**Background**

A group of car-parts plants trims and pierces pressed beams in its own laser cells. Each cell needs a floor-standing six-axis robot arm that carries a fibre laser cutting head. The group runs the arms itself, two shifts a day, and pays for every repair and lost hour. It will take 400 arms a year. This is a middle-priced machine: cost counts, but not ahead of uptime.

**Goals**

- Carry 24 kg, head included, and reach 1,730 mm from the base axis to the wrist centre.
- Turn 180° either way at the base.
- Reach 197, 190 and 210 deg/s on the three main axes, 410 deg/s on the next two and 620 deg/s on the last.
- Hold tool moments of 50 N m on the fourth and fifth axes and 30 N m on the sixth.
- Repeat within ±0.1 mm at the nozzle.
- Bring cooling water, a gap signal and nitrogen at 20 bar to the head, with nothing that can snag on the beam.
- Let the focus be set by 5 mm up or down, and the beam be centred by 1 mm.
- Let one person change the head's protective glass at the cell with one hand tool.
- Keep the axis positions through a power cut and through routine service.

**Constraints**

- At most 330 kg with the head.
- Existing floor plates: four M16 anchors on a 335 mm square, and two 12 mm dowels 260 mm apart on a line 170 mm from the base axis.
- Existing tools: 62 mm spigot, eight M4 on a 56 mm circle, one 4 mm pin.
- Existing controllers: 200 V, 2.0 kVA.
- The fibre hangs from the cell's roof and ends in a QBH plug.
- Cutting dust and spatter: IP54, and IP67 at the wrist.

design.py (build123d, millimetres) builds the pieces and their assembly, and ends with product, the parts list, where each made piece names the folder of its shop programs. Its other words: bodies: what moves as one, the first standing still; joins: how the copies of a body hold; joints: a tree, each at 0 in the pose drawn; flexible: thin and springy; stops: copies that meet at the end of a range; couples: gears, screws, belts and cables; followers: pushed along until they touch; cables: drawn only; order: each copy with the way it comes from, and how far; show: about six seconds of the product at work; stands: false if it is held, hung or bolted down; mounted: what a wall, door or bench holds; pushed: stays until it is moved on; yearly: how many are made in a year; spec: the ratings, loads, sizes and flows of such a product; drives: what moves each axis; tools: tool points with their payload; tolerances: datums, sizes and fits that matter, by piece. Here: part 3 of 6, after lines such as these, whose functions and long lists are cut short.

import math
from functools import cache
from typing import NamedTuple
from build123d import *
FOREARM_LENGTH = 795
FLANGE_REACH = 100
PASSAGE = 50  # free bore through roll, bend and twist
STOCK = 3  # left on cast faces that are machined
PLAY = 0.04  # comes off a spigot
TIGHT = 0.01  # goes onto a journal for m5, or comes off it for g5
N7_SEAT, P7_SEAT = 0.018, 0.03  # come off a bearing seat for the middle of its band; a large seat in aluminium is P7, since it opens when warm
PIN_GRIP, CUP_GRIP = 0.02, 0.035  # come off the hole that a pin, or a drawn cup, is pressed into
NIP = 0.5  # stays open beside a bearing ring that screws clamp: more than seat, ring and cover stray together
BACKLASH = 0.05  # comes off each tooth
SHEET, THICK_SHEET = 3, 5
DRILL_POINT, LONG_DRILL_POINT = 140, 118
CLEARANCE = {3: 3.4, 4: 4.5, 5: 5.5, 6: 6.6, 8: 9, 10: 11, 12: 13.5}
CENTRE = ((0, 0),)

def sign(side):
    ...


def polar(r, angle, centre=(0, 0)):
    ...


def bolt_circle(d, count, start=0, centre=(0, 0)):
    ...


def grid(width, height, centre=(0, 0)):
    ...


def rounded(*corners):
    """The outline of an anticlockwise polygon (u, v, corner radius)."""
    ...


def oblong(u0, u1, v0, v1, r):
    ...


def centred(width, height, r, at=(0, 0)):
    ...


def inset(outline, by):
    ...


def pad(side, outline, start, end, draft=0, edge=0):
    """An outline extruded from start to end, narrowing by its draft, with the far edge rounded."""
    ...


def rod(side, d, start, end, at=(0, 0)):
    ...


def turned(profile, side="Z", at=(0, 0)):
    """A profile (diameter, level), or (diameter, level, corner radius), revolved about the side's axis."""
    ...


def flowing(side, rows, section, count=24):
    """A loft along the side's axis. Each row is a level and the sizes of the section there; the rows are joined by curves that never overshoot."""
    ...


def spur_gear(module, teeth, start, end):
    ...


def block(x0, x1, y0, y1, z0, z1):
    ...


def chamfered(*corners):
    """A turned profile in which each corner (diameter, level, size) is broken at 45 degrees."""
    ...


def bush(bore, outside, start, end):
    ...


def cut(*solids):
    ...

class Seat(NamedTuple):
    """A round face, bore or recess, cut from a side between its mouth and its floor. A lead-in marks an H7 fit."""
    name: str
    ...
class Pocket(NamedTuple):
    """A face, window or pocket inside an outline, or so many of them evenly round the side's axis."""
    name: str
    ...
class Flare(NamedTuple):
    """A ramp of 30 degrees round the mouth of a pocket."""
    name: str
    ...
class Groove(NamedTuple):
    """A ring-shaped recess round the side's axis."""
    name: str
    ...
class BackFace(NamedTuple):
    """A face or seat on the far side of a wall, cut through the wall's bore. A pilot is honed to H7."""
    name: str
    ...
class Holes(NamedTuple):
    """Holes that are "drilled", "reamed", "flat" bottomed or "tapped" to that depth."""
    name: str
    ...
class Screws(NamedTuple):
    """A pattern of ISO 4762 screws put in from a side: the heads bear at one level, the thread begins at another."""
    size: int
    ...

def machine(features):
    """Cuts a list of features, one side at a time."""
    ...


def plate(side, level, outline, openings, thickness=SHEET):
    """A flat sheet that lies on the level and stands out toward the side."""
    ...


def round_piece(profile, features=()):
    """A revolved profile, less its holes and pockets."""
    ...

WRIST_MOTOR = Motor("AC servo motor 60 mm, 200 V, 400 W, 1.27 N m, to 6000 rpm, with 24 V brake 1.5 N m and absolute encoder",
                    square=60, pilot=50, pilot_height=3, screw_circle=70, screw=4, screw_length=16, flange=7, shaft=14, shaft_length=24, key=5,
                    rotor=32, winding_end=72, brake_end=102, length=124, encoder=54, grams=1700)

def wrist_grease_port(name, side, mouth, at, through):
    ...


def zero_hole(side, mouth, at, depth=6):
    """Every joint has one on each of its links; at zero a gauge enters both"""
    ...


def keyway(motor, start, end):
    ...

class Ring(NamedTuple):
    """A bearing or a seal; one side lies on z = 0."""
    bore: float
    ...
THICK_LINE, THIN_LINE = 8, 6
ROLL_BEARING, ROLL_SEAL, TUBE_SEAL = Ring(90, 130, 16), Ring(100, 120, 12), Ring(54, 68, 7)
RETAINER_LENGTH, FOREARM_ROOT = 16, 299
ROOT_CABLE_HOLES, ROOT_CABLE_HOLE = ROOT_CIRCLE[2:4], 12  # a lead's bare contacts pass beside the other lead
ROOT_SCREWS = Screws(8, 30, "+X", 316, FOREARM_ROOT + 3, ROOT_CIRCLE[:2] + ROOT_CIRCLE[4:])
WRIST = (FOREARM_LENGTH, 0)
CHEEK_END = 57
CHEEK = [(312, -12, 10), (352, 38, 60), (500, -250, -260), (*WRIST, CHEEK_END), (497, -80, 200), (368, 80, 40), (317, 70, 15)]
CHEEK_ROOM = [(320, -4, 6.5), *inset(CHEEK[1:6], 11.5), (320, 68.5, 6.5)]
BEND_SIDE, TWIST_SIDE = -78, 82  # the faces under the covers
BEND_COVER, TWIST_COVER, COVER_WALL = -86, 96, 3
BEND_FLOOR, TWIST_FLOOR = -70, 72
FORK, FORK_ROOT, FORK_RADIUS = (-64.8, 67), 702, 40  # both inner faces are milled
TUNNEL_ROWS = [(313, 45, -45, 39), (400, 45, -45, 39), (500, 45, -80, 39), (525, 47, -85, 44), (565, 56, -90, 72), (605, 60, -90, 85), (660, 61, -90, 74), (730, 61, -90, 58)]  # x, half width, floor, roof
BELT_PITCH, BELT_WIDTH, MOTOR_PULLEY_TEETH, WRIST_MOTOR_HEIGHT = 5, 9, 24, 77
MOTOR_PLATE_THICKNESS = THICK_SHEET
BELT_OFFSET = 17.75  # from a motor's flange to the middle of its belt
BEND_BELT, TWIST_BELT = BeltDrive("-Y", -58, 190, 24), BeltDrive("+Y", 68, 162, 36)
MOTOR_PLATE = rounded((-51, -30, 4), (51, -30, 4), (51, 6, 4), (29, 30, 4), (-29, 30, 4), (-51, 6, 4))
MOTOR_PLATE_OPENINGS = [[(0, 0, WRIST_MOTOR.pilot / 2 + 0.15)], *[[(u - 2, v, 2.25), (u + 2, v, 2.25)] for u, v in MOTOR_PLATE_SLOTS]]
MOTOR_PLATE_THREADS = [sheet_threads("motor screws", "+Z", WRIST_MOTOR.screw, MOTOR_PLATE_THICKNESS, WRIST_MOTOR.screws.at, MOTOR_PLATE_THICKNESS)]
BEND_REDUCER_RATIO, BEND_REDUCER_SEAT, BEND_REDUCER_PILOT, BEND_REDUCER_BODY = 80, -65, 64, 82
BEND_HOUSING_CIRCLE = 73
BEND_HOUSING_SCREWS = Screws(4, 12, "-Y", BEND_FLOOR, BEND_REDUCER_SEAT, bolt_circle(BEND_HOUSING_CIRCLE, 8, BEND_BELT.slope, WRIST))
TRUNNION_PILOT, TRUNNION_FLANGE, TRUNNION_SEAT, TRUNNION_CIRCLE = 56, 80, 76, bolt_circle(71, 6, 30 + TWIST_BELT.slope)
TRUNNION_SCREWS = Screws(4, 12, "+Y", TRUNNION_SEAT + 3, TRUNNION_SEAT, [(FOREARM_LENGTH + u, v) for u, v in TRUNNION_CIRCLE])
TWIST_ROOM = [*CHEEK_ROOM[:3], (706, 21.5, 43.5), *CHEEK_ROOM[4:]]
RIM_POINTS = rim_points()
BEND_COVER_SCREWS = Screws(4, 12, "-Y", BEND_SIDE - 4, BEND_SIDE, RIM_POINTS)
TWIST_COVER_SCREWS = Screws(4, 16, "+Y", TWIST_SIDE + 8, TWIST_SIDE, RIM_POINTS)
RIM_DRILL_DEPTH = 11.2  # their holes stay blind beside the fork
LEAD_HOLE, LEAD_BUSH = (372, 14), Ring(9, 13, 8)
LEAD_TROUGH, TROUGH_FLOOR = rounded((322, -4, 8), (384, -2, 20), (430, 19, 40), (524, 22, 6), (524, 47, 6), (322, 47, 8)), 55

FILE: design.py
MOTOR_WINDOWS = [centred(70, 66, 6, drive.motor) for drive in (BEND_BELT, TWIST_BELT)]
FOREARM_CLAMPS = [(338, 24), (431, 31), (508, 33)]
FOREARM_HOLES = [Holes("clamping holes", side, 8, sign(side) * TROUGH_FLOOR, 11, FOREARM_CLAMPS, "tapped", 56) for side in ("-Y", "+Y")]  # plugged after milling
FORK_OUTLINE = oblong(FORK_ROOT - FORK_RADIUS, 905, *FORK, FORK_RADIUS)
BACK_PADS, BACK_PAD_FACE = [(631, -60), (631, 60)], 89
BEND_BELT_ROOMS = [Pocket("belt room", "-Y", CHEEK_ROOM, BEND_SIDE, BEND_FLOOR)]
TWIST_BELT_ROOMS = [Pocket("belt room and trunnion seat", "+Y", CHEEK_ROOM, TWIST_SIDE, TRUNNION_SEAT), Pocket("belt room floor", "+Y", TWIST_ROOM, TRUNNION_SEAT, TWIST_FLOOR)]
FOREARM_CUTS = [
    *[feature for drive, face, rooms, screws in ((BEND_BELT, BEND_SIDE, BEND_BELT_ROOMS, BEND_COVER_SCREWS), (TWIST_BELT, TWIST_SIDE, TWIST_BELT_ROOMS, TWIST_COVER_SCREWS)) for feature in (
        Pocket("cover seat", drive.side, oblong(280, 880, -85, 145, 12), face + sign(drive.side) * STOCK, face),
        *rooms,
        Pocket("motor plate seat", drive.side, [(drive.motor[0] + 1.03 * u, drive.motor[1] + v, r + 1.2) for u, v, r in MOTOR_PLATE], rooms[-1].floor, drive.motor_face),
        drive.plate_screws.tapped("motor plate screws"),
        screws.tapped("cover screws", RIM_DRILL_DEPTH))],
    Seat("bend reducer pilot", "-Y", BEND_REDUCER_PILOT, BEND_FLOOR, BEND_REDUCER_SEAT + STOCK + 1, [WRIST], 0.3),
    BackFace("bend reducer face", "-Y", BEND_REDUCER_BODY + 6, BEND_REDUCER_SEAT, BEND_REDUCER_PILOT, WRIST),
    BEND_HOUSING_SCREWS.clear("bend reducer screws"),
    Holes("twist motor lead", "-Y", LEAD_BUSH.outside, -TROUGH_FLOOR, 14, [LEAD_HOLE]),
    Seat("trunnion bore", "+Y", TRUNNION_PILOT, TRUNNION_SEAT, FORK[1] - STOCK - 1, [WRIST], 0.5),
    TRUNNION_SCREWS.tapped("trunnion screws"),
    Holes("bend motor lead", "+Y", LEAD_BUSH.outside, TROUGH_FLOOR, 14, [LEAD_HOLE]),
    Seat("root face", "-X", 166, FOREARM_ROOT - STOCK, FOREARM_ROOT),
    Seat("roll shaft pilot", "-X", ROLL_BEARING.bore, FOREARM_ROOT, ROOT_SCREWS.face, lead_in=0.5),
    Seat("passage", "-X", PASSAGE + 2, ROOT_SCREWS.face, ROOT_SCREWS.head + 8),
    BackFace("root screw face", "-X", 86, ROOT_SCREWS.head, PASSAGE + 2),
    Holes("root screws", "-X", CLEARANCE[ROOT_SCREWS.size], ROOT_SCREWS.face, 15, ROOT_SCREWS.at),
    Holes("cable ways", "-X", ROOT_CABLE_HOLE, ROOT_SCREWS.face, 15, ROOT_CABLE_HOLES),
    Pocket("upper half of the fork", "+Z", FORK_OUTLINE, 90, 9),
    Pocket("lower half of the fork", "-Z", FORK_OUTLINE, -CHEEK_END - 1, 10),
    Seat("equipment pads", "+Z", 18, BACK_PAD_FACE + 7, BACK_PAD_FACE, BACK_PADS),
    Holes("equipment threads", "+Z", 6, BACK_PAD_FACE, 9, BACK_PADS, "tapped"),
    zero_hole("-Z", -77, (309, 0)),
    zero_hole("+Z", CHEEK_END + 1, (FOREARM_LENGTH, 74.5)),
]


def forearm_skin():
    with BuildPart() as root:
        add(rod("X", 154, FOREARM_ROOT - STOCK, 400))
        add(pad("Y", rounded((280, -79, 2), (320, -79, 12), (398, -6, 2), (398, 90, 2), (280, 90, 2)), -90, 90), mode=Mode.INTERSECT)
    with BuildPart() as skin:
        add([pad("Y", CHEEK, 0, BEND_SIDE - STOCK, 1.05), pad("Y", CHEEK, 0, TWIST_SIDE + STOCK, 1.05)])
        add(root.part)
    return skin.part


def forearm_rooms():
    with BuildPart() as rooms:
        add(flowing("X", TUNNEL_ROWS, lambda half, floor, roof: oblong(-half, half, floor, roof, 28), 20))
        cut(block(300, ROOT_SCREWS.head + STOCK, -60, 60, -60, 60))
        near, far = FORK[0] + FORK_RADIUS, FORK[1] - FORK_RADIUS
        add(pad("Z", [(650, 1, 45), *[(x, y, FORK_RADIUS - STOCK) for x, y in ((FORK_ROOT, near), (865, near), (865, far), (FORK_ROOT, far))]], -100, 130))
        add(rod("X", PASSAGE - 2 * STOCK, 280, 330))
        add([pad("Y", window, -100, 100) for window in MOTOR_WINDOWS])
        for way in (-1, 1):  # a trough for each motor's lead
            add(pad("Y", LEAD_TROUGH, way * 100, way * TROUGH_FLOOR, edge=3))
    return rooms.part


def make_forearm():
    with BuildPart() as forearm:
        add(forearm_skin())
        cut(forearm_rooms())
        machine(FOREARM_HOLES + FOREARM_CUTS)
    return forearm.part


COVER_OUTLINE, COVER_EDGE = inset(CHEEK, 1.5), 3
COVER_ROOM = inset(CHEEK_ROOM, 1)  # a cover's rim is wider than the cheek's, to wall the sunk screw heads off from the belt
BEND_COVER_CUTS = [Pocket("belt room", "+Y", COVER_ROOM, BEND_SIDE, BEND_COVER + COVER_WALL), BEND_COVER_SCREWS.sunk("screws", BEND_COVER), Holes("screws", "+Y", CLEARANCE[4], BEND_SIDE, 5, RIM_POINTS)]
TWIST_COVER_CUTS = [Pocket("belt room", "-Y", COVER_ROOM, TWIST_SIDE, TWIST_COVER - COVER_WALL), TWIST_COVER_SCREWS.sunk("screws", TWIST_COVER), Holes("screws", "-Y", CLEARANCE[4], TWIST_SIDE, 9, RIM_POINTS)]


def make_bend_belt_cover():
    with BuildPart() as cover:
        add(pad("Y", COVER_OUTLINE, BEND_SIDE, BEND_COVER, edge=COVER_EDGE))
        machine(BEND_COVER_CUTS)
    return cover.part


def make_twist_belt_cover():
    with BuildPart() as cover:
        add(pad("Y", COVER_OUTLINE, TWIST_SIDE, TWIST_COVER, edge=COVER_EDGE))
        machine(TWIST_COVER_CUTS)
    return cover.part


def make_motor_plate():
    with BuildPart() as sheet:
        add(plate("+Z", 0, MOTOR_PLATE, MOTOR_PLATE_OPENINGS, MOTOR_PLATE_THICKNESS))
        machine(MOTOR_PLATE_THREADS)
    return sheet.part


BELT_LAND, BELT_BACK = 0.57, 1.17  # HTD 5M, inside and outside the pitch line

def make_belt(drive):
    """The belt's cords and back, from the motor at the origin along x; its teeth are left off"""
    line = [(0, 0, drive.radii[0]), (drive.span, 0, drive.radii[1])]
    with BuildPart() as belt:
        add(pad("Z", inset(line, -BELT_BACK), -BELT_WIDTH / 2, BELT_WIDTH / 2))
        cut(pad("Z", inset(line, BELT_LAND), -BELT_WIDTH, BELT_WIDTH))
    return belt.part


def pulley_size(teeth):
    return teeth * BELT_PITCH / math.pi - 2 * BELT_LAND


def pulley_grooves(teeth, mouth, floor):
    r = pulley_size(teeth) / 2
    return [Pocket("belt grooves", "+Z", [(r - 0.5, 0, 1.7), (r + 1, 0, 2)], mouth, floor, teeth)]


MOTOR_PULLEY_HUB, MOTOR_PULLEY_SCREW = 26, 8


def make_motor_pulley():
    """Its z counts from the motor's flange."""
    d, low, high = pulley_size(MOTOR_PULLEY_TEETH), BELT_OFFSET - 5.25, BELT_OFFSET + 5.25
    with BuildPart() as pulley:
        add(rod("Z", d, low, high))
        machine(pulley_grooves(MOTOR_PULLEY_TEETH, high, low))
        add([rod("Z", d + 5, low - 1, low), rod("Z", d + 5, high, high + 1), rod("Z", MOTOR_PULLEY_HUB, 4.5, low)])
        cut(rod("Z", WRIST_MOTOR.shaft, 0, 30), keyway(WRIST_MOTOR, 0, 30), rod("X", 4, -20, 0, (0, MOTOR_PULLEY_SCREW)))
    return pulley.part


# The wrist pulleys' z counts outward from the arm's middle plane
BEND_INPUT_FACE, BEND_PULLEY_FACE = 2 - BEND_REDUCER_SEAT, 81
BEND_INPUT, BEND_INPUT_PILOT = 20, 7
BEND_PULLEY = chamfered((0, BEND_INPUT_FACE - 3), (BEND_INPUT_PILOT - PLAY, BEND_INPUT_FACE - 3, 0.4), (BEND_INPUT_PILOT - PLAY, BEND_INPUT_FACE), (BEND_INPUT, BEND_INPUT_FACE), (BEND_INPUT, 70.5),
                        (pulley_size(BEND_BELT.pulley_teeth), 70.5), (pulley_size(BEND_BELT.pulley_teeth), BEND_PULLEY_FACE, 0.4), (0, BEND_PULLEY_FACE))
BEND_PULLEY_SCREWS = Screws(3, 16, "+Z", BEND_PULLEY_FACE - 4, BEND_INPUT_FACE, bolt_circle(13, 4))
BEND_PULLEY_CUTS = [*pulley_grooves(BEND_BELT.pulley_teeth, BEND_PULLEY_FACE, 70), BEND_PULLEY_SCREWS.sunk("screws", BEND_PULLEY_FACE), BEND_PULLEY_SCREWS.clear("screws")]
TWIST_PULLEY_SEAT, TWIST_PULLEY_FACE, TWIST_SHAFT_END, TWIST_KEY = 75, 91, 86.5, 4
TWIST_PULLEY = chamfered((12, TWIST_PULLEY_SEAT, 0.3), (15, TWIST_PULLEY_SEAT), (15, 77), (22, 77), (22, 80.5), (pulley_size(TWIST_BELT.pulley_teeth), 80.5),
                         (pulley_size(TWIST_BELT.pulley_teeth), TWIST_PULLEY_FACE, 0.4), (22, TWIST_PULLEY_FACE), (22, 87), (12, 87))
TWIST_PULLEY_CUTS = pulley_grooves(TWIST_BELT.pulley_teeth, TWIST_PULLEY_FACE, 80)
TWIST_KEYWAY = 7.8


def make_bend_pulley():
    return round_piece(BEND_PULLEY, BEND_PULLEY_CUTS)


def make_twist_pulley():
    with BuildPart() as pulley:
        add(round_piece(TWIST_PULLEY, TWIST_PULLEY_CUTS))
        cut(block(0, TWIST_KEYWAY, -TWIST_KEY / 2, TWIST_KEY / 2, 70, 95))
    return pulley.part


# ---------------------------------------------------------------- wrist
WRIST_SIZE, WRIST_FRONT, SEAL_TRACK_FROM, SEAL_COVER_FACE = 128, 83, 88, 94
BEND_EAR, TWIST_EAR, EAR_GAP, EAR_RADIUS = -42, 56, 52, 52
WRIST_LUGS, WRIST_LUG = grid(96, 96), 7.5
BEND_OUTPUT_SIZE, BEND_OUTPUT_PILOT, BEND_CUP_DEPTH = 96, 72, 11  # a wall of 3.5 stays between its face and the ring gear's room
BEND_OUTPUT_SCREWS = Screws(3, 16, "-Y", BEND_EAR - 9, BEND_EAR, bolt_circle(89, 12, 15))
# Spur train and hypoid pair
SPUR_MODULE, SHAFT_TEETH, IDLER_TEETH, WHEEL_TEETH = 1, 20, 32, 30
# The pinion is cylindrical, so its place along its axis is free, and one shim behind the ring sets the mesh.
HYPOID_STARTS, HYPOID_TEETH, HYPOID_MODULE = 2, 48, 1.4
HYPOID_RATIO, HYPOID_LEAD = HYPOID_TEETH // HYPOID_STARTS, math.pi * HYPOID_MODULE * HYPOID_STARTS
PINION_AT, PINION_FROM, PINION_TO = (48, 27), 23.5, 37
PINION_ROOT, PINION_PITCH, PINION_TIP, PINION_FLANKS, TIP_CLEARANCE = 9.5, 12.4, 14.9, (10, 30), 0.25
RING_BORE, RING_OUTSIDE, RING_TIPS = 71, 88, PINION_AT[0] + PINION_ROOT / 2 + TIP_CLEARANCE
GEAR_FLOOR, GEAR_FROM, GEAR_TO, GEAR_COVER_FACE = 48, 49, 55, 64
SMALL_BEARING, IDLER_BEARING, SHAFT_BEARING, SUPPORT_BEARING = Ring(10, 19, 5), Ring(8, 19, 6), Ring(12, 24, 6), Ring(30, 42, 7)
SMALL_BEARING_AT, SUPPORT_AT = GEAR_FLOOR - 1 - SMALL_BEARING.width, TWIST_EAR
SUPPORT_SHOULDER = SUPPORT_AT + SUPPORT_BEARING.width + 0.1  # the outer ring is shut in between this and the wrist's ear
# Two lip seals close the gear case toward the forearm: one round the support bearing, one on the twist shaft.
FORK_SEAL, SHAFT_SEAL = Ring(55, 63, 5), Ring(15, 22, 5)
SUPPORT_BOSS, SLEEVE_ROOM_FLOOR = 49, TWIST_EAR + 2
# The pinion's collar and its wheel lie between two needle thrust bearings, which take 1.2 kN at rated torque and 2.4 at peak; a needle cup guides each end.
THRUST_BEARING, THRUST_WASHER, PINION_SHIM = Ring(15, 28, 2), Ring(15, 28, 1), Ring(15, 28, 0.5)  # the shim is picked for their preload
PINION_BEARING, NOSE_BEARING, WHEEL_BORE, PINION_COLLAR = Ring(8, 12, 8), Ring(6, 10, 9), 10, 45.5
THRUST_FLOOR = PINION_COLLAR - THRUST_BEARING.width - THRUST_WASHER.width
THRUST_ROOF = GEAR_TO + THRUST_BEARING.width + THRUST_WASHER.width + PINION_SHIM.width
PINION_ROOM, PINION_ROOM_FLOOR = 16, PINION_FROM - 0.5
NOSE_BEARING_AT = PINION_ROOM_FLOOR - NOSE_BEARING.width
FLANGE_BEARING, FLANGE_SEAL, INNER_SEAL, IDLER_SHIM, RING_SHIM = Ring(70, 100, 13), Ring(100, 114, 5), Ring(55, 63, 5), Ring(8, 14, 1), Ring(70, 79, 0.5)
FLANGE_BEARING_AT, INNER_SEAL_AT, SEAL_BOSS, RING_ROOM = WRIST_FRONT + 1 - FLANGE_BEARING.width, 57, 68, 91
SEAL_BOSS_TOP = INNER_SEAL_AT + INNER_SEAL.width


def idler_place():
    """Where the idler meshes with both its neighbours."""
    a, b, c = SPUR_MODULE * (SHAFT_TEETH + IDLER_TEETH) / 2, SPUR_MODULE * (IDLER_TEETH + WHEEL_TEETH) / 2, math.hypot(*PINION_AT)
    return polar(a, math.degrees(math.atan2(PINION_AT[1], PINION_AT[0]) - math.acos((a * a + c * c - b * b) / (2 * a * c))))


IDLER_AT = idler_place()
THRUST_SCREWS = [(28, 42), (48, 3), (68, 39)]  # round the pinion, whose thrust bears on the cover
GEAR_COVER = [(0, 0, 46), (*PINION_AT, 26), (*THRUST_SCREWS[2], 7), (*PINION_AT, 26)]
GEAR_COVER_SCREWS = Screws(4, 12, "+Y", GEAR_COVER_FACE - 4.2, TWIST_EAR, [(-39, 0), (-12, 37), (-12, -37), (31, -24), *THRUST_SCREWS])
GEAR_COVER_DOWELS = [(10, 38), (12, -37)]
SEAL_COVER_SCREWS = Screws(5, 16, "+X", SEAL_COVER_FACE - 5.2, WRIST_FRONT, WRIST_LUGS)
# The seal cover lies flat on the wrist. A shim, picked 0.03 over the measured gap, lets it clamp the flange bearing's outer ring
FLANGE_SHIM, FLANGE_SHIM_AT = Ring(RING_ROOM, FLANGE_BEARING.outside - 0.5, 0.3), FLANGE_BEARING_AT + FLANGE_BEARING.width
BEND_PORT_LEVEL = -35
WRIST_GREASE_PORTS = [wrist_grease_port(f"{axis} grease {name}", side, sign(side) * skin, at, 20) for name, side in (("inlet", "-Z"), ("outlet", "+Z"))
                      for axis, skin, at in (("bend", EAR_RADIUS + 0.2, (0, BEND_PORT_LEVEL)), ("twist", 63.7, (62, 0)))]
WRIST_CUTS = [
    Pocket("front face", "+X", centred(150, 150, 12), WRIST_FRONT + STOCK, WRIST_FRONT),
    Seat("flange bearing seat", "+X", FLANGE_BEARING.outside, WRIST_FRONT, FLANGE_BEARING_AT, lead_in=0.5),
    Seat("ring gear room", "+X", RING_ROOM, FLANGE_BEARING_AT, SEAL_BOSS_TOP),
    Groove("room for the ring's teeth", "+X", SEAL_BOSS, RING_ROOM, SEAL_BOSS_TOP, RING_TIPS - 1),
    Seat("inner seal seat", "+X", INNER_SEAL.outside, SEAL_BOSS_TOP, INNER_SEAL_AT, lead_in=0.5),
    Seat("passage", "+X", PASSAGE, INNER_SEAL_AT, 14),
    Pocket("side flat", "-Y", oblong(36, 100, -24, 24, 11), -WRIST_SIZE / 2 - 2, 0.8 - WRIST_SIZE / 2),
    Seat("bend reducer face", "-Y", BEND_OUTPUT_SIZE + 1, -WRIST_SIZE / 2 - 1, BEND_EAR),
    Seat("bend reducer pilot", "-Y", BEND_OUTPUT_PILOT, BEND_EAR, BEND_EAR + BEND_CUP_DEPTH + 0.5, lead_in=0.4),
    BEND_OUTPUT_SCREWS.tapped("bend reducer screws"),
    Pocket("gear cover seat", "+Y", oblong(-70, 77, -75, 75, 11), WRIST_SIZE / 2 + 1, TWIST_EAR),
    Seat("relief for the support bearing's inner ring", "+Y", 38, TWIST_EAR, TWIST_EAR - 1),
    *[Seat("gear room", "+Y", SPUR_MODULE * teeth + 5, TWIST_EAR, GEAR_FLOOR, [at]) for teeth, at in ((IDLER_TEETH, IDLER_AT), (SHAFT_TEETH, (0, 0)), (WHEEL_TEETH, PINION_AT))],
    Seat("shaft bearing seat", "+Y", SMALL_BEARING.outside - N7_SEAT, GEAR_FLOOR, SMALL_BEARING_AT, lead_in=0.3),
    Seat("shaft relief", "+Y", 16.5, SMALL_BEARING_AT, SMALL_BEARING_AT - 2),
    Seat("thrust bearing seat", "+Y", THRUST_BEARING.outside + 0.2, GEAR_FLOOR, THRUST_FLOOR, [PINION_AT]),
    Seat("pinion room", "+Y", PINION_ROOM, THRUST_FLOOR, PINION_ROOM_FLOOR, [PINION_AT]),
    Seat("nose bearing seat", "+Y", NOSE_BEARING.outside - CUP_GRIP, PINION_ROOM_FLOOR, NOSE_BEARING_AT, [PINION_AT], 0.3),
    Holes("idler pin", "+Y", IDLER_BEARING.bore - PIN_GRIP, GEAR_FLOOR, 8, [IDLER_AT], "reamed"),
    Holes("cover dowels", "+Y", 4 - PIN_GRIP, TWIST_EAR, 6, GEAR_COVER_DOWELS, "reamed"),
    GEAR_COVER_SCREWS.tapped("gear cover screws"),
    SEAL_COVER_SCREWS.tapped("seal cover screws"),
    *WRIST_GREASE_PORTS,
    zero_hole("+Z", EAR_RADIUS + 0.2, (0, 42)),
    zero_hole("+Z", WRIST_SIZE / 2, (76, 0)),
]


def wrist_casting():
    front, gap = WRIST_FRONT + STOCK, EAR_GAP / 2
    with BuildPart() as casting:
        add(pad("Y", [(0, 0, EAR_RADIUS), (100, -50, 4), (100, 50, 4)], -70, 70))
        add(pad("X", oblong(BEND_EAR - STOCK - 2, TWIST_EAR + STOCK + 2, -70, 70, 5), front, -EAR_RADIUS - 1, 1.1), mode=Mode.INTERSECT)
        add(turned([(0, front), (WRIST_SIZE, front), (WRIST_SIZE - 1.4, 50, 8), (104, 38), (0, 38)], "X"))
        add([pad("X", [(y, z, WRIST_LUG), (0.7 * y, 0.7 * z, WRIST_LUG + 4)], front, 62, 2, 3) for y, z in WRIST_LUGS])
        cut(pad("Z", [(-70, 0, gap + 1.8), (17, 0, gap)], -70, 70))
    return casting.part


def make_wrist_body():
    with BuildPart() as wrist:
        add(wrist_casting())
        machine(WRIST_CUTS)
    return wrist.part


GEAR_COVER_CUTS = [
    Seat("support bearing seat", "-Y", SUPPORT_BEARING.outside - P7_SEAT, TWIST_EAR, SUPPORT_SHOULDER, lead_in=0.3),
    Seat("shaft hole", "-Y", 38, SUPPORT_SHOULDER, GEAR_COVER_FACE + 0.5),
    Groove("fork seal seat", "+Y", SUPPORT_BOSS, FORK_SEAL.outside, GEAR_COVER_FACE, GEAR_COVER_FACE - FORK_SEAL.width, 0.4),
    Groove("room for the sleeve", "+Y", SUPPORT_BOSS, FORK_SEAL.bore + 1, GEAR_COVER_FACE - FORK_SEAL.width, SLEEVE_ROOM_FLOOR),
    GEAR_COVER_SCREWS.sunk("screws", GEAR_COVER_FACE),
    GEAR_COVER_SCREWS.clear("screws"),
    Seat("thrust bearing seat", "-Y", THRUST_BEARING.outside + 0.2, TWIST_EAR, THRUST_ROOF, [PINION_AT]),
    Seat("pinion bearing seat", "-Y", PINION_BEARING.outside - CUP_GRIP, THRUST_ROOF, GEAR_COVER_FACE + 0.5, [PINION_AT], 0.3),
    Holes("dowels", "-Y", 4, TWIST_EAR, 9, GEAR_COVER_DOWELS, "reamed"),
]
SEAL_COVER = [circle for k, (y, z) in enumerate(WRIST_LUGS) for circle in (
    (0, 0, WRIST_SIZE / 2), (*polar(70.2, 90 * k + 33.5), -6), (y, z, WRIST_LUG), (*polar(70.2, 90 * k + 56.5), -6))]
SEAL_COVER_CUTS = [
    Seat("seal seat", "+X", FLANGE_SEAL.outside, SEAL_COVER_FACE, SEAL_COVER_FACE - FLANGE_SEAL.width, lead_in=0.5),
    Seat("room for the seal's track", "+X", FLANGE_SEAL.bore + 4, SEAL_COVER_FACE - FLANGE_SEAL.width, SEAL_TRACK_FROM - 1),
    Seat("bore", "+X", RING_ROOM, SEAL_TRACK_FROM - 1, WRIST_FRONT - 0.5),
    SEAL_COVER_SCREWS.sunk("screws", SEAL_COVER_FACE),
    SEAL_COVER_SCREWS.clear("screws"),
    Seat("bearing pilot", "-X", FLANGE_BEARING.outside, WRIST_FRONT, FLANGE_SHIM_AT + FLANGE_SHIM.width, lead_in=0.2),
]


def make_gear_cover():
    with BuildPart() as cover:
        add(pad("Y", GEAR_COVER, TWIST_EAR, GEAR_COVER_FACE))
        machine(GEAR_COVER_CUTS)
    return cover.part


def make_seal_cover():
    with BuildPart() as cover:
        add(pad("X", SEAL_COVER, WRIST_FRONT, SEAL_COVER_FACE))
        machine(SEAL_COVER_CUTS)
    return cover.part


# The bend reducer's z counts from its seat on the cheek toward the wrist.
BEND_OUTPUT = BEND_EAR - BEND_REDUCER_SEAT
BEND_HOUSING_THREADS = Holes("cheek screws", "-Z", 4, 0, 10, bolt_circle(BEND_HOUSING_CIRCLE, 8, -BEND_BELT.slope), "tapped")
BEND_INPUT_THREADS = Holes("pulley screws", "-Z", 3, -2, 7, BEND_PULLEY_SCREWS.at, "tapped")
# Its input shaft lies between a 6804 in the housing and a 6801 in the output hub. They take the belt's pull, and a lip seal keeps the grease off the belt
BEND_INPUT_SEAL, BEND_INPUT_BEARING, BEND_TAIL_BEARING = Ring(BEND_INPUT, 28, 4), Ring(BEND_INPUT, 32, 7), Ring(12, 21, 5)
BEND_INPUT_BEARING_AT, BEND_TAIL_BEARING_AT = 2, 26
BEND_BOSS, BEND_BOSS_END = 38, BEND_INPUT_BEARING_AT + BEND_INPUT_BEARING.width


def make_bend_reducer_housing():
    pilot, seal, seat = BEND_REDUCER_PILOT - PLAY, BEND_INPUT_SEAL.outside, BEND_INPUT_BEARING.outside
    profile = chamfered((seal, -2), (pilot, -2, 0.4), (pilot, 0), (BEND_REDUCER_BODY, 0), (BEND_REDUCER_BODY, 13.9), (76, 13.9), (76, 19), (64.4, 19), (64.4, 12), (63.6, 12), (63.6, 1),
                        (BEND_BOSS, 1), (BEND_BOSS, BEND_BOSS_END), (seat, BEND_BOSS_END), (seat, BEND_INPUT_BEARING_AT), (seal, BEND_INPUT_BEARING_AT))
    return round_piece(profile, [BEND_HOUSING_THREADS])


def make_bend_reducer_bearing(bearing):
    """Both rings and the balls as one"""
    return round_piece(bush(bearing.bore + 0.1, bearing.outside, 0, bearing.width))


def make_bend_reducer_flexspline():
    """The cup, with the output hub round it."""
    pilot, end, seat = BEND_OUTPUT_PILOT - PLAY, BEND_OUTPUT + BEND_CUP_DEPTH, BEND_TAIL_BEARING.outside
    boss = [(18, end - 2), (18, end - 3), (seat, end - 3), (seat, BEND_TAIL_BEARING_AT), (seat + 7, BEND_TAIL_BEARING_AT), (seat + 7, end - 2)]
    profile = chamfered((76.1, 14), (BEND_OUTPUT_SIZE, 14), (BEND_OUTPUT_SIZE, BEND_OUTPUT), (pilot, BEND_OUTPUT), (pilot, end, 0.5), (0, end),
                        (0, end - 2), *boss, (62.4, end - 2), (62.4, 2), (63.4, 2), (63.4, end - 2), (66, end - 2), (66, 19.2), (76.1, 19.2))
    grease_ways = [Holes("grease way", side, 4, sign(side) * BEND_OUTPUT_PILOT / 2, 3.5, [(0, BEND_PORT_LEVEL - BEND_REDUCER_SEAT - 0.5)], "flat") for side in ("+Y", "-Y")]
    return round_piece(profile, [Holes("screws", "+Z", CLEARANCE[3], BEND_OUTPUT, 10, BEND_OUTPUT_SCREWS.at), *grease_ways])


def make_bend_reducer_wave_generator():
    """The input shaft, with its plug dished over the housing's boss."""
    front, tail, journal, rim = BEND_BOSS_END + 0.05, BEND_TAIL_BEARING_AT - 0.05, BEND_TAIL_BEARING.bore, BEND_BOSS + 1.5
    profile = [(0, 2), (BEND_INPUT_PILOT, 2), (BEND_INPUT_PILOT, -2), (BEND_INPUT, -2), (BEND_INPUT, front), (23, front), (23, 10), (rim, 10), (rim, 2.5), (62.2, 2.5), (62.2, 11.5),
               (46, 11.5), (46, 13), (15, 13), (15, tail), (journal, tail), (journal, tail + BEND_TAIL_BEARING.width), (0, tail + BEND_TAIL_BEARING.width)]
    return round_piece(profile, [BEND_INPUT_THREADS])


# The twist train's z is the wrist's y.
# The bend reducer alone locates the wrist, and the shaft bearing the twist shaft: the support bearing and the small bearing slide on their journals.
SHAFT_BEARING_AT = TWIST_PULLEY_SEAT - SHAFT_BEARING.width
SUPPORT_JOURNAL, SHAFT_BEARING_SEAT, SHAFT_SEAL_FLOOR = SUPPORT_BEARING.bore - 1.5 * TIGHT, SHAFT_BEARING.outside, SUPPORT_AT + SHAFT_SEAL.width
TRUNNION_SLEEVE_BORE, TRUNNION_SLEEVE_GRIP, TRUNNION_SLEEVE_ENDS = 50, 0.04, (SLEEVE_ROOM_FLOOR + 0.7, 71)
TRUNNION_STEP = TRUNNION_SLEEVE_BORE + TRUNNION_SLEEVE_GRIP
# The shaft bearing's outer ring is shut in between the trunnion's shoulder and a circlip DIN 472 24 x 1.2
CIRCLIP_THICKNESS, CIRCLIP_BACK, CIRCLIP_LUG, CIRCLIP_EYE, CIRCLIP_GAP = 1.2, 2.6, 4.4, 2, 5.2
CIRCLIP_GROOVE, CIRCLIP_GROOVE_WIDTH, CIRCLIP_AT = 25.2, 1.3, SHAFT_BEARING_AT + SHAFT_BEARING.width
CIRCLIP_FLANK = CIRCLIP_AT + CIRCLIP_GROOVE_WIDTH
TRUNNION = chamfered((SHAFT_SEAL.outside, SUPPORT_AT, 0.4), (SUPPORT_JOURNAL, SUPPORT_AT, 0.5), (SUPPORT_JOURNAL, GEAR_COVER_FACE + 1), (TRUNNION_STEP, GEAR_COVER_FACE + 1, 0.4),
                     (TRUNNION_STEP, TRUNNION_SLEEVE_ENDS[1]), (TRUNNION_PILOT - PLAY, TRUNNION_SLEEVE_ENDS[1], 0.5), (TRUNNION_PILOT - PLAY, TRUNNION_SEAT), (TRUNNION_FLANGE, TRUNNION_SEAT),
                     (TRUNNION_FLANGE, TRUNNION_SCREWS.head, 0.4), (SHAFT_BEARING_SEAT, TRUNNION_SCREWS.head, 0.4),
                     (SHAFT_BEARING_SEAT, CIRCLIP_FLANK), (CIRCLIP_GROOVE, CIRCLIP_FLANK), (CIRCLIP_GROOVE, CIRCLIP_AT), (SHAFT_BEARING_SEAT, CIRCLIP_AT),
                     (SHAFT_BEARING_SEAT, SHAFT_BEARING_AT), (20, SHAFT_BEARING_AT), (20, SHAFT_SEAL_FLOOR), (SHAFT_SEAL.outside, SHAFT_SEAL_FLOOR))
TRUNNION_CUTS = [Holes("screws", "+Z", CLEARANCE[4], TRUNNION_SCREWS.head, 4, [(u, -v) for u, v in TRUNNION_CIRCLE])]
TRUNNION_SLEEVE = chamfered(*[(*corner, 0.5) for corner in bush(TRUNNION_SLEEVE_BORE, FORK_SEAL.bore, *TRUNNION_SLEEVE_ENDS)])
SHORT_JOURNAL, LONG_JOURNAL, PULLEY_JOURNAL = SMALL_BEARING.bore - TIGHT, SHAFT_BEARING.bore + TIGHT, SHAFT_BEARING.bore - TIGHT
TWIST_SHAFT = chamfered((0, SMALL_BEARING_AT), (SHORT_JOURNAL, SMALL_BEARING_AT, 0.4), (SHORT_JOURNAL, GEAR_FLOOR), (13, GEAR_FLOOR), (13, GEAR_FROM),
                        (SPUR_MODULE * (SHAFT_TEETH + 2), GEAR_FROM), (SPUR_MODULE * (SHAFT_TEETH + 2), GEAR_TO), (SHAFT_SEAL.bore, GEAR_TO), (SHAFT_SEAL.bore, SHAFT_BEARING_AT, 0.5),
                        (LONG_JOURNAL, SHAFT_BEARING_AT), (LONG_JOURNAL, TWIST_PULLEY_SEAT - 0.3), (PULLEY_JOURNAL, TWIST_PULLEY_SEAT), (PULLEY_JOURNAL, TWIST_SHAFT_END, 0.4), (0, TWIST_SHAFT_END))
TWIST_KEY_AT, TWIST_KEY_LENGTH, TWIST_KEY_FLOOR = 81, 8, 3.5
PULLEY_WASHER = Ring(4.3, 16, 1)
TWIST_END_SCREW = Screws(4, 10, "+Z", 87 + PULLEY_WASHER.width, TWIST_SHAFT_END, CENTRE)


def key_outline(width, length, middle=0):
    return [(0, middle - (length - width) / 2, width / 2), (0, middle + (length - width) / 2, width / 2)]


TWIST_SHAFT_CUTS = [TWIST_END_SCREW.tapped("end screw"), Pocket("keyseat", "+X", key_outline(TWIST_KEY, TWIST_KEY_LENGTH, TWIST_KEY_AT), SHAFT_BEARING.bore / 2, TWIST_KEY_FLOOR)]
IDLER_BORE = IDLER_BEARING.outside - N7_SEAT
IDLER = chamfered((IDLER_BORE, GEAR_FROM, 0.3), (SPUR_MODULE * (IDLER_TEETH + 2), GEAR_FROM), (SPUR_MODULE * (IDLER_TEETH + 2), GEAR_TO), (IDLER_BORE, GEAR_TO, 0.3))
WHEEL = chamfered((WHEEL_BORE, GEAR_FROM, 0.3), (SPUR_MODULE * (WHEEL_TEETH + 2), GEAR_FROM), (SPUR_MODULE * (WHEEL_TEETH + 2), GEAR_TO), (WHEEL_BORE, GEAR_TO, 0.3))
WHEEL_KEY, WHEEL_KEY_AT, WHEEL_KEY_FLOOR, WHEEL_KEYWAY = 3, 52.1, 3.2, 6.4


def make_trunnion():
    return round_piece(TRUNNION, TRUNNION_CUTS)


def make_trunnion_sleeve():
    """The fork seal's hardened track."""
    return round_piece(TRUNNION_SLEEVE)


def make_circlip():
    """As sprung into its groove; it thins toward its two lugs."""
    outer, across = CIRCLIP_GROOVE / 2, CIRCLIP_GAP / 2 + CIRCLIP_EYE
    reach = outer - CIRCLIP_LUG + CIRCLIP_EYE
    turn = math.degrees(math.asin(across / reach))
    with BuildPart() as circlip:
        with BuildSketch() as flat:
            Circle(outer + CIRCLIP_BACK)
            with Locations((0, -0.2 * CIRCLIP_BACK)):
                Circle(outer - 0.8 * CIRCLIP_BACK, mode=Mode.SUBTRACT)
            with Locations(Rot(0, 0, turn) * Pos(-CIRCLIP_GAP / 4, -outer)):
                Rectangle(2 * CIRCLIP_EYE + CIRCLIP_GAP / 2, 2 * CIRCLIP_LUG)
            mirror(about=Plane.YZ)
            Circle(outer, mode=Mode.INTERSECT)
            Rectangle(CIRCLIP_GAP, 2 * outer, align=(Align.CENTER, Align.MAX), mode=Mode.SUBTRACT)
            fillet(flat.vertices(), 0.2 * CIRCLIP_BACK)
            with Locations(*[polar(reach, way * turn - 90) for way in (-1, 1)]):
                Circle(CIRCLIP_EYE / 2, mode=Mode.SUBTRACT)
        extrude(amount=CIRCLIP_THICKNESS)
    return circlip.part


def hobbed(profile, teeth, features=()):
    with BuildPart() as gear:
        add(turned(profile))
        cut(turned(bush(SPUR_MODULE * (teeth - 3), 60, GEAR_FROM, GEAR_TO)))
        add(spur_gear(SPUR_MODULE, teeth, GEAR_FROM, GEAR_TO) - rod("Z", SPUR_MODULE * (teeth - 4), 0, 99))
        machine(features)
    return gear.part


def make_twist_shaft():
    return hobbed(TWIST_SHAFT, SHAFT_TEETH, TWIST_SHAFT_CUTS)


def make_twist_idler():
    return hobbed(IDLER, IDLER_TEETH)


def make_twist_gear():
    with BuildPart() as wheel:
        add(hobbed(WHEEL, WHEEL_TEETH))
        cut(block(0, WHEEL_KEYWAY, -WHEEL_KEY / 2, WHEEL_KEY / 2, 0, 99))
    return wheel.part


def make_key(width, length):
    with BuildPart() as key:
        add(pad("X", key_outline(width, length), 0, width))
    return key.part


def make_closed_needle_cup(bearing):
    """Cup and needles as one"""
    bore, outside, width = bearing
    return round_piece([(bore, 0), (outside, 0), (outside, width, 0.5), (0, width), (0, width - 0.8), (bore, width - 0.8)])


def pinion_flank(r, way):
    """How far a flank lies from the middle of its tooth, along the pinion: way is -1 toward the nose, 1 toward the collar."""
    return way * (math.pi * HYPOID_MODULE / 4 + (PINION_PITCH / 2 - r) * math.tan(math.radians(PINION_FLANKS[way > 0])))


def pinion_teeth():
    """The cross-section, screwed along the axis to the left."""
    radii, edges = [(PINION_ROOT + (PINION_TIP - PINION_ROOT) * k / 6) / 2 for k in range(7)], []
    flanks = [[(r, 360 * (k / HYPOID_STARTS + pinion_flank(r, way) / HYPOID_LEAD)) for r in radii[::-way]] for k in range(HYPOID_STARTS + 1) for way in (-1, 1)]
    for flank, after in zip(flanks[:-2], flanks[1:]):
        (r, start), (_, end) = flank[-1], after[0]
        edges += [Edge.make_spline([(*polar(*p), PINION_FROM) for p in flank]), Edge.make_three_point_arc(*[(*polar(r, a), PINION_FROM) for a in (start, (start + end) / 2, end)])]
    length = PINION_TO - PINION_FROM
    return Solid.extrude_linear_with_rotation(Face(Wire(edges)), (0, 0, PINION_FROM), (0, 0, length), -360 * length / HYPOID_LEAD)


def make_hypoid_pinion():
    tip, end, collar = NOSE_BEARING_AT + 0.5, GEAR_COVER_FACE - 1.5, THRUST_BEARING.outside - 0.5
    nose, neck, seat, journal = NOSE_BEARING.bore - PLAY, THRUST_BEARING.bore - 0.2, WHEEL_BORE + TIGHT, PINION_BEARING.bore - PLAY
    with BuildPart() as pinion:
        add(pinion_teeth())
        add(turned(chamfered((0, tip), (nose, tip, 0.4), (nose, PINION_FROM), (0, PINION_FROM))))
        add(turned(chamfered((0, PINION_TO), (PINION_ROOT - 0.1, PINION_TO), (neck, PINION_TO + 4), (neck, PINION_COLLAR), (collar, PINION_COLLAR), (collar, GEAR_FROM - 0.5), (20, GEAR_FROM - 0.5),
                             (20, GEAR_FROM), (seat, GEAR_FROM), (seat, GEAR_TO + 0.5, 0.3), (journal, GEAR_TO + 0.5), (journal, end, 0.4), (0, end))))
        machine([Pocket("keyseat", "+X", key_outline(WHEEL_KEY, GEAR_TO - GEAR_FROM, WHEEL_KEY_AT), 6, WHEEL_KEY_FLOOR)])
    return pinion.part


def ring_flank(radius, height, way):
    """The angle on the ring up to which a flank of the pinion sweeps as both turn, at this radius and this height over the pinion's axis."""
    reach, angles = math.sqrt(max((PINION_TIP / 2 + 2 * TIP_CLEARANCE) ** 2 - height ** 2, 0)), []
    for aside in (reach * k / 20 for k in range(-20, 21)):
        place = math.asin((PINION_AT[1] + aside) / radius)
        along = radius * math.cos(place) - PINION_FROM - pinion_flank(math.hypot(height, aside), way) - way * BACKLASH / 2
        angles.append(math.degrees(place + (math.tau * along / HYPOID_LEAD - math.atan2(aside, height)) / HYPOID_RATIO))
    return min(angles) if way > 0 else max(angles)


def ring_gap():
    radii, sections = [(RING_BORE - 0.6 + (RING_OUTSIDE - RING_BORE + 1.2) * k / 5) / 2 for k in range(6)], []
    for height in (PINION_ROOT / 2, PINION_PITCH / 2, PINION_TIP / 2 + TIP_CLEARANCE):
        first, second = ([(*polar(r, ring_flank(r, height, way)), PINION_AT[0] + height) for r in radii[::way]] for way in (1, -1))
        sections.append(Wire([Edge.make_spline(first), Edge.make_line(first[-1], second[0]), Edge.make_spline(second), Edge.make_line(second[-1], first[0])]))
    return Solid.make_loft(sections)


FLANGE_SPIGOT, FLANGE_SLEEVE, FLANGE_SHOULDER = 62, 55, FLANGE_REACH - 5
TOOL_SCREWS = Screws(4, 10, "+Z", FLANGE_REACH + 4, FLANGE_REACH, bolt_circle(56, 8, 22.5))
TOOL_PIN = polar(28, 90)
RING_SCREWS = Screws(3, 12, "-Z", FLANGE_BEARING_AT - 5, FLANGE_BEARING_AT + NIP, bolt_circle(63, 12))
FLANGE = chamfered((PASSAGE, INNER_SEAL_AT + 1), (FLANGE_SLEEVE - PLAY, INNER_SEAL_AT + 1, 0.8), (FLANGE_SLEEVE - PLAY, FLANGE_BEARING_AT + NIP), (FLANGE_BEARING.bore, FLANGE_BEARING_AT + NIP, 0.4),
                   (FLANGE_BEARING.bore, WRIST_FRONT + 1), (79, WRIST_FRONT + 1), (79, SEAL_TRACK_FROM), (FLANGE_SEAL.bore, SEAL_TRACK_FROM, 0.5), (FLANGE_SEAL.bore, FLANGE_SHOULDER, 0.5),
                   (FLANGE_SPIGOT - PLAY, FLANGE_SHOULDER), (FLANGE_SPIGOT - PLAY, FLANGE_REACH, 0.3), (PASSAGE, FLANGE_REACH, 0.3))
FLANGE_CUTS = [TOOL_SCREWS.tapped("tool screws"), Holes("tool pin", "+Z", 4, FLANGE_REACH, 6, [TOOL_PIN], "reamed"), RING_SCREWS.tapped("ring gear screws")]


def make_tool_flange():
    return round_piece(FLANGE, FLANGE_CUTS)


def make_hypoid_ring():
    spigot, shoulder, back = RING_SHIM.bore - 0.1, RING_SHIM.outside, FLANGE_BEARING_AT - RING_SHIM.width
    gap = ring_gap()
    with BuildPart() as ring:
        add(turned([(FLANGE_SLEEVE, RING_SCREWS.head), (RING_BORE, RING_SCREWS.head), (RING_BORE, RING_TIPS), (RING_OUTSIDE, RING_TIPS), (RING_OUTSIDE, back - 1.5),
                    (shoulder, back - 1.5), (shoulder, back), (spigot, back), (spigot, FLANGE_BEARING_AT), (FLANGE_SLEEVE, FLANGE_BEARING_AT)]))
        cut(*[gap.rotate(Axis.Z, 360 * k / HYPOID_TEETH) for k in range(HYPOID_TEETH)])
        machine([RING_SCREWS.clear("screws")])
    return ring.part


# ---------------------------------------------------------------- cutting head
# The head's z is the beam, upward from the middle of its clamp.
HEAD_OFFSET, ADAPTER_FACE, ADAPTER = 156, 114, 98  # the first two from the wrist centre, the last a diameter
HEAD_BARREL, HEAD_SHOULDER, BARREL_BOTTOM, BARREL_TOP = 64, 70, -70, 60
CLAMP_WIDTH, CLAMP_HEIGHT, CLAMP_GAP = 96, 40, 1
NOZZLE_TIP, COLLIMATOR_TOP, RECEIVER_TOP, PLUG_TOP = -154, 108, 138, 215
# The fibre ends in the collimator's focus, and the beam meets 2.5 below the nozzle, in the sheet.
# The focus ring lifts or lowers the fibre by 2, and the focus by 5.5; four screws shift it sideways by 0.7, and the focus by 1.2.
LENS, LENS_EDGE, FOCUS_LENS_AT, COLLIMATOR_AT, FIBRE_END = 37, 4, -36, 37.5, 111.5
FOCAL_LENGTH, COLLIMATOR_LENGTH, SILICA_INDEX, FOCUS_TRAVEL, CENTRING_TRAVEL = 125, 75, 1.45, 2, 0.7
CONE_THREAD, TUBE_THREAD, NOZZLE_THREAD, NUT_THREAD, FOCUS_THREAD, LENS_THREAD = 42, 24, 14, 34, 30, 39
THREAD_RELIEF = 1.6
CONE_NECK, FOCUS_NECK, NOZZLE_NECK, NUT_NECK = (d - THREAD_RELIEF for d in (CONE_THREAD, FOCUS_THREAD, NOZZLE_THREAD, NUT_THREAD))
# The window lies in a drawer, on a seal that the gas presses shut. The seal's rib snaps into a groove of the seat, so that both come out with the drawer;
# going in, the seal rides up a ramp at the slot's mouth and another round the throat
WINDOW, WINDOW_SEAL, APERTURE, THROAT, CONE_TOP = Ring(0, 30, 5), Ring(24, 30, 3.5), 24, 21, -56
SEAL_RIB, SEAL_RIB_LEVELS, MOUTH_RAMP, THROAT_RAMP = 30.8, (1.8, 3), 1, 0.55
DRAWER_FLOOR, DRAWER_ROOF, DRAWER_END, DRAWER_SEAT = -51, -39, -18, 28
WINDOW_AT, DRAWER_SLOT = DRAWER_FLOOR + WINDOW_SEAL.width, oblong(-22, 22, DRAWER_FLOOR, DRAWER_ROOF, 5.5)
DRAWER, DRAWER_FRONT = inset(DRAWER_SLOT, PLAY), oblong(-23, 23, DRAWER_FLOOR - 3, -26, 4)
DRAWER_SCREW = Screws(3, 8, "+Y", DRAWER_SEAT + 3, DRAWER_SEAT, [(0, -31)])
DRAWER_CUTS = [Seat("window seat", "-Z", WINDOW.outside + 0.1, DRAWER_FLOOR, WINDOW_AT + WINDOW.width), Seat("aperture", "-Z", APERTURE, WINDOW_AT + WINDOW.width, DRAWER_ROOF + 0.5),
               BackFace("groove for the seal's rib", "-Z", SEAL_RIB + 0.3, DRAWER_FLOOR + SEAL_RIB_LEVELS[0], WINDOW.outside, width=1.5), DRAWER_SCREW.clear("screw")]
SOCKET_FLOOR, NOZZLE_MOUTH, NOZZLE_BORES = COLLIMATOR_TOP - 12, 2, [(10, -116), (8, -136), (4.5, -150)]
SLIP_HOLE = 4.05  # for a dowel, in the piece that comes off
CLAMP_SCREWS = Screws(6, 25, "+X", 14, 0, grid(82, 26))
SADDLE_BACK, SADDLE_DOWELS = ADAPTER_FACE - HEAD_OFFSET, [(-41, -13), (41, 13)]
SADDLE_SCREWS = Screws(6, 30, "+X", SADDLE_BACK + 20, SADDLE_BACK, bolt_circle(82, 2))
TOP_PLATE_FACE, TOP_PLATE_WASHER = BARREL_TOP + 8, Ring(4.3, 9, 0.8)
# The focus ring's collar turns between the top plate and a keeper, so that the ring moves the tube both ways and holds it in
TOP_PLATE_SIZE, KEEPER_FACE, FOCUS_GRIP, FOCUS_COLLAR, FOCUS_COLLAR_TOP, FOCUS_END_PLAY = 60, TOP_PLATE_FACE + 4, 36, 41.5, TOP_PLATE_FACE + 2, 0.08
TOP_PLATE_SCREWS = Screws(4, 20, "+Z", KEEPER_FACE + TOP_PLATE_WASHER.width, BARREL_TOP, bolt_circle(50, 4, 45))
# The head's four lines leave the hollow flange by a channel behind the saddle, where a strap grips them
HOSE_CHANNEL_FLOOR, HOSE_LANES = ADAPTER_FACE - THIN_LINE + 0.3, (-9.6, -3.2, 3.2, 9.6)
STRAP_SCREWS = Screws(4, 10, "+Z", ADAPTER_FACE + SHEET, ADAPTER_FACE, [(-20, 35), (20, 35)])
HOSE_STRAP = [(*p, 6.5) for p in STRAP_SCREWS.at]
HEAD_ADAPTER = chamfered((FLANGE_SPIGOT, FLANGE_REACH - 4, 0.4), (ADAPTER, FLANGE_REACH - 4, 0.5), (ADAPTER, ADAPTER_FACE, 0.5), (40, ADAPTER_FACE, 0.5), (40, FLANGE_REACH), (FLANGE_SPIGOT, FLANGE_REACH))
HEAD_ADAPTER_CUTS = [
    TOOL_SCREWS.sunk("flange screws", ADAPTER_FACE), TOOL_SCREWS.clear("flange screws"), Holes("saddle dowels", "+Z", 4 - PIN_GRIP, ADAPTER_FACE, 6, SADDLE_DOWELS, "reamed"),
    Holes("saddle screws", "+Z", 6, ADAPTER_FACE, 12, SADDLE_SCREWS.at, "tapped"), Holes("flange pin", "-Z", SLIP_HOLE, FLANGE_REACH, 5, [TOOL_PIN], "reamed"),
    Pocket("hose channel", "+Z", oblong(-13.5, 13.5, 0, 60, 6.5), ADAPTER_FACE, HOSE_CHANNEL_FLOOR), STRAP_SCREWS.tapped("strap screws"), zero_hole("+Y", ADAPTER / 2, (0, FLANGE_REACH + 2)),
]
SADDLE = oblong(SADDLE_BACK, 0, -CLAMP_WIDTH / 2, CLAMP_WIDTH / 2, 2)
CLAMP_BORE = Seat("bore", "+Z", HEAD_BARREL, CLAMP_HEIGHT / 2, -CLAMP_HEIGHT / 2 - 0.5)
SADDLE_CUTS = [CLAMP_BORE, CLAMP_SCREWS.tapped("clamp screws"), SADDLE_SCREWS.sunk("adapter screws", 0), SADDLE_SCREWS.clear("adapter screws"), Holes("dowels", "-X", SLIP_HOLE, SADDLE_BACK, 5, SADDLE_DOWELS, "reamed")]
CLAMP_CAP = rounded((CLAMP_GAP, -CLAMP_WIDTH / 2, 1), (20, -CLAMP_WIDTH / 2, 2), (20, -34, 7), (38, -16, 8), (38, 16, 8), (20, 34, 7), (20, CLAMP_WIDTH / 2, 2), (CLAMP_GAP, CLAMP_WIDTH / 2, 1))
CLAMP_CAP_CUTS = [CLAMP_BORE, CLAMP_SCREWS.sunk("screws", 22), CLAMP_SCREWS.clear("screws")]
LENS_O_RING, CONE_O_RING, INSULATOR_O_RING = (33, 2), (26, 2), (15, 1.5)

LENS_RING_AT, CENTRING_SPIGOT, CENTRING_FLOOR, CENTRING_LEVEL, CENTRING_SCREW = COLLIMATOR_AT + LENS_EDGE + 1.6, 40, 52, 55.5, (4, 16)
CENTRING_BORE = CENTRING_SPIGOT + 2 * CENTRING_TRAVEL
LENS_BARREL = chamfered((CONE_THREAD, BARREL_BOTTOM), (HEAD_BARREL, BARREL_BOTTOM, 2), (HEAD_BARREL, CLAMP_HEIGHT / 2), (HEAD_SHOULDER, CLAMP_HEIGHT / 2), (HEAD_SHOULDER, BARREL_TOP, 1),
                        (CENTRING_BORE, BARREL_TOP, 0.4), (CENTRING_BORE, CENTRING_FLOOR), (LENS_THREAD, CENTRING_FLOOR), (LENS_THREAD, LENS_RING_AT), (LENS + 0.1, LENS_RING_AT),
                        (LENS + 0.1, FOCUS_LENS_AT), (APERTURE, FOCUS_LENS_AT), (APERTURE, DRAWER_FLOOR), (THROAT, DRAWER_FLOOR - THROAT_RAMP), (THROAT, CONE_TOP), (CONE_THREAD, CONE_TOP))
CENTRING_THREADS = [Holes("centring screw", side, CENTRING_SCREW[0], sign(side) * HEAD_SHOULDER / 2, 16, [(0, CENTRING_LEVEL)], "tapped") for side in ("+X", "+Y", "-X", "-Y")]
LENS_BARREL_CUTS = [TOP_PLATE_SCREWS.tapped("top plate screws"), Pocket("drawer seat", "+Y", oblong(-30, 30, DRAWER_FLOOR - 3.5, -25.5, 8.5), HEAD_BARREL / 2, DRAWER_SEAT),
                    Pocket("drawer slot", "+Y", DRAWER_SLOT, DRAWER_SEAT, DRAWER_END - 0.5), Flare("ramp for the seal", "+Y", DRAWER_SLOT, DRAWER_SEAT, MOUTH_RAMP), DRAWER_SCREW.tapped("drawer screw")]
LENS_SPACER = chamfered((33, FOCUS_LENS_AT + LENS_EDGE), (LENS, FOCUS_LENS_AT + LENS_EDGE, 0.3), (LENS, COLLIMATOR_AT, 0.3), (33, COLLIMATOR_AT))
# The lens ring is turned 0.4 on from where it meets its O-ring, whatever the height of the stack.
LENS_RING = chamfered((28, LENS_RING_AT), (LENS, LENS_RING_AT, 0.3), (LENS, LENS_RING_AT + 3), (LENS_THREAD, LENS_RING_AT + 3, 0.6), (LENS_THREAD, CENTRING_FLOOR - 1), (28, CENTRING_FLOOR - 1))
LENS_RING_CUTS = [Holes("key holes", "+Z", 2, CENTRING_FLOOR - 1, 3, bolt_circle(33, 2))]
TUBE_SPIGOT, TUBE_BORE, TUBE_SHOULDER, FOCUS_THREAD_END = 24, 18, TOP_PLATE_FACE + FOCUS_TRAVEL + 0.5, TOP_PLATE_FACE + 16
FOCUS_RING_TOP, KEYWAY_FLOOR = FOCUS_THREAD_END - FOCUS_TRAVEL, 10.5
# The lock screw's tip bears on the floor of one keyway. The guide screw stands in the other and is never eased: it keeps the tube from turning and ends its travel.
FOCUS_LOCK, FOCUS_GUIDE = Screws(4, 20, "-Y", -KEYWAY_FLOOR - 20, -TOP_PLATE_SIZE / 2, [(0, BARREL_TOP + 4)]), (4, 16)
TOP_PLATE = chamfered((TUBE_SPIGOT, CENTRING_FLOOR + 0.5), (CENTRING_SPIGOT, CENTRING_FLOOR + 0.5, 0.3), (CENTRING_SPIGOT, BARREL_TOP), (TOP_PLATE_SIZE, BARREL_TOP),
                      (TOP_PLATE_SIZE, TOP_PLATE_FACE, 0.5), (TUBE_SPIGOT, TOP_PLATE_FACE, 0.4))
TOP_PLATE_CUTS = [Holes("screws", "+Z", 5.5, TOP_PLATE_FACE, 9, TOP_PLATE_SCREWS.at)]
FOCUS_SCREW_THREADS = [FOCUS_LOCK.tapped("focus lock"), FOCUS_LOCK.tapped("focus guide")._replace(side="+Y", mouth=TOP_PLATE_SIZE / 2)]
FOCUS_KEEPER = chamfered((FOCUS_COLLAR + 0.2, TOP_PLATE_FACE, 0.3), (TOP_PLATE_SIZE, TOP_PLATE_FACE, 0.3), (TOP_PLATE_SIZE, KEEPER_FACE, 0.3), (FOCUS_GRIP + 1, KEEPER_FACE, 0.3),
                         (FOCUS_GRIP + 1, FOCUS_COLLAR_TOP + FOCUS_END_PLAY), (FOCUS_COLLAR + 0.2, FOCUS_COLLAR_TOP + FOCUS_END_PLAY))
FOCUS_KEEPER_CUTS = [TOP_PLATE_CUTS[0]._replace(mouth=KEEPER_FACE, depth=5)]
COLLIMATOR_TUBE = chamfered((TUBE_BORE, 54), (TUBE_SPIGOT - PLAY, 54, 0.5), (TUBE_SPIGOT - PLAY, TUBE_SHOULDER), (FOCUS_THREAD, TUBE_SHOULDER, 0.7),
                            (FOCUS_THREAD, FOCUS_THREAD_END), (FOCUS_NECK, FOCUS_THREAD_END), (FOCUS_NECK, FOCUS_THREAD_END + 2), (FOCUS_THREAD, FOCUS_THREAD_END + 2),
                            (FOCUS_THREAD, COLLIMATOR_TOP, 0.5), (TUBE_THREAD, COLLIMATOR_TOP), (TUBE_THREAD, SOCKET_FLOOR), (TUBE_BORE, SOCKET_FLOOR))
COLLIMATOR_TUBE_CUTS = [Pocket("keyway", side, key_outline(4.2, 4.2 + 2 * FOCUS_TRAVEL, FOCUS_LOCK.at[0][1]), sign(side) * TUBE_SPIGOT / 2, sign(side) * KEYWAY_FLOOR) for side in ("-Y", "+Y")]
FOCUS_RING = chamfered((FOCUS_THREAD, TOP_PLATE_FACE), (FOCUS_COLLAR, TOP_PLATE_FACE, 0.3), (FOCUS_COLLAR, FOCUS_COLLAR_TOP, 0.3), (FOCUS_GRIP, FOCUS_COLLAR_TOP),
                       (FOCUS_GRIP, FOCUS_RING_TOP, 0.5), (FOCUS_THREAD, FOCUS_RING_TOP))
CONE_END, CERAMIC_END, GAS_INLET, GAS_PORT = -97, -107, -78, 10  # the port is M10 x 1
CONTACT_PIN, CONTACT_PIN_LENGTH, CONTACT_PIN_AT = 2.5, 16, (-13.5, 0)  # from the insulator's pad up to the sensor socket
CONTACT_HOLE = Holes("contact pin", "-Z", CONTACT_PIN, CONE_END, 20, [CONTACT_PIN_AT], tip=LONG_DRILL_POINT)
CERAMIC, CERAMIC_PILOT = 30, CONE_END - 1.5
# The cone seats on its top face, so that the depth of its own recess sets the O-ring's squeeze.
SENSOR_CONE = chamfered((14, CONE_END + 1.2), (18.2, CONE_END + 1.2), (18.2, CONE_END), (CERAMIC, CONE_END), (CERAMIC, CERAMIC_PILOT, 0.3),
                        (NUT_THREAD, CERAMIC_PILOT, 0.7), (NUT_THREAD, -92), (NUT_NECK, -92), (NUT_NECK, -90), (40, -90), (50, -86), (50, BARREL_BOTTOM - NIP), (CONE_NECK, BARREL_BOTTOM - NIP),
                        (CONE_NECK, BARREL_BOTTOM - NIP + 2), (CONE_THREAD, BARREL_BOTTOM - NIP + 2), (CONE_THREAD, CONE_TOP, 0.7), (30.2, CONE_TOP), (30.2, CONE_TOP - 1.5), (22, CONE_TOP - 1.5), (22, -82))
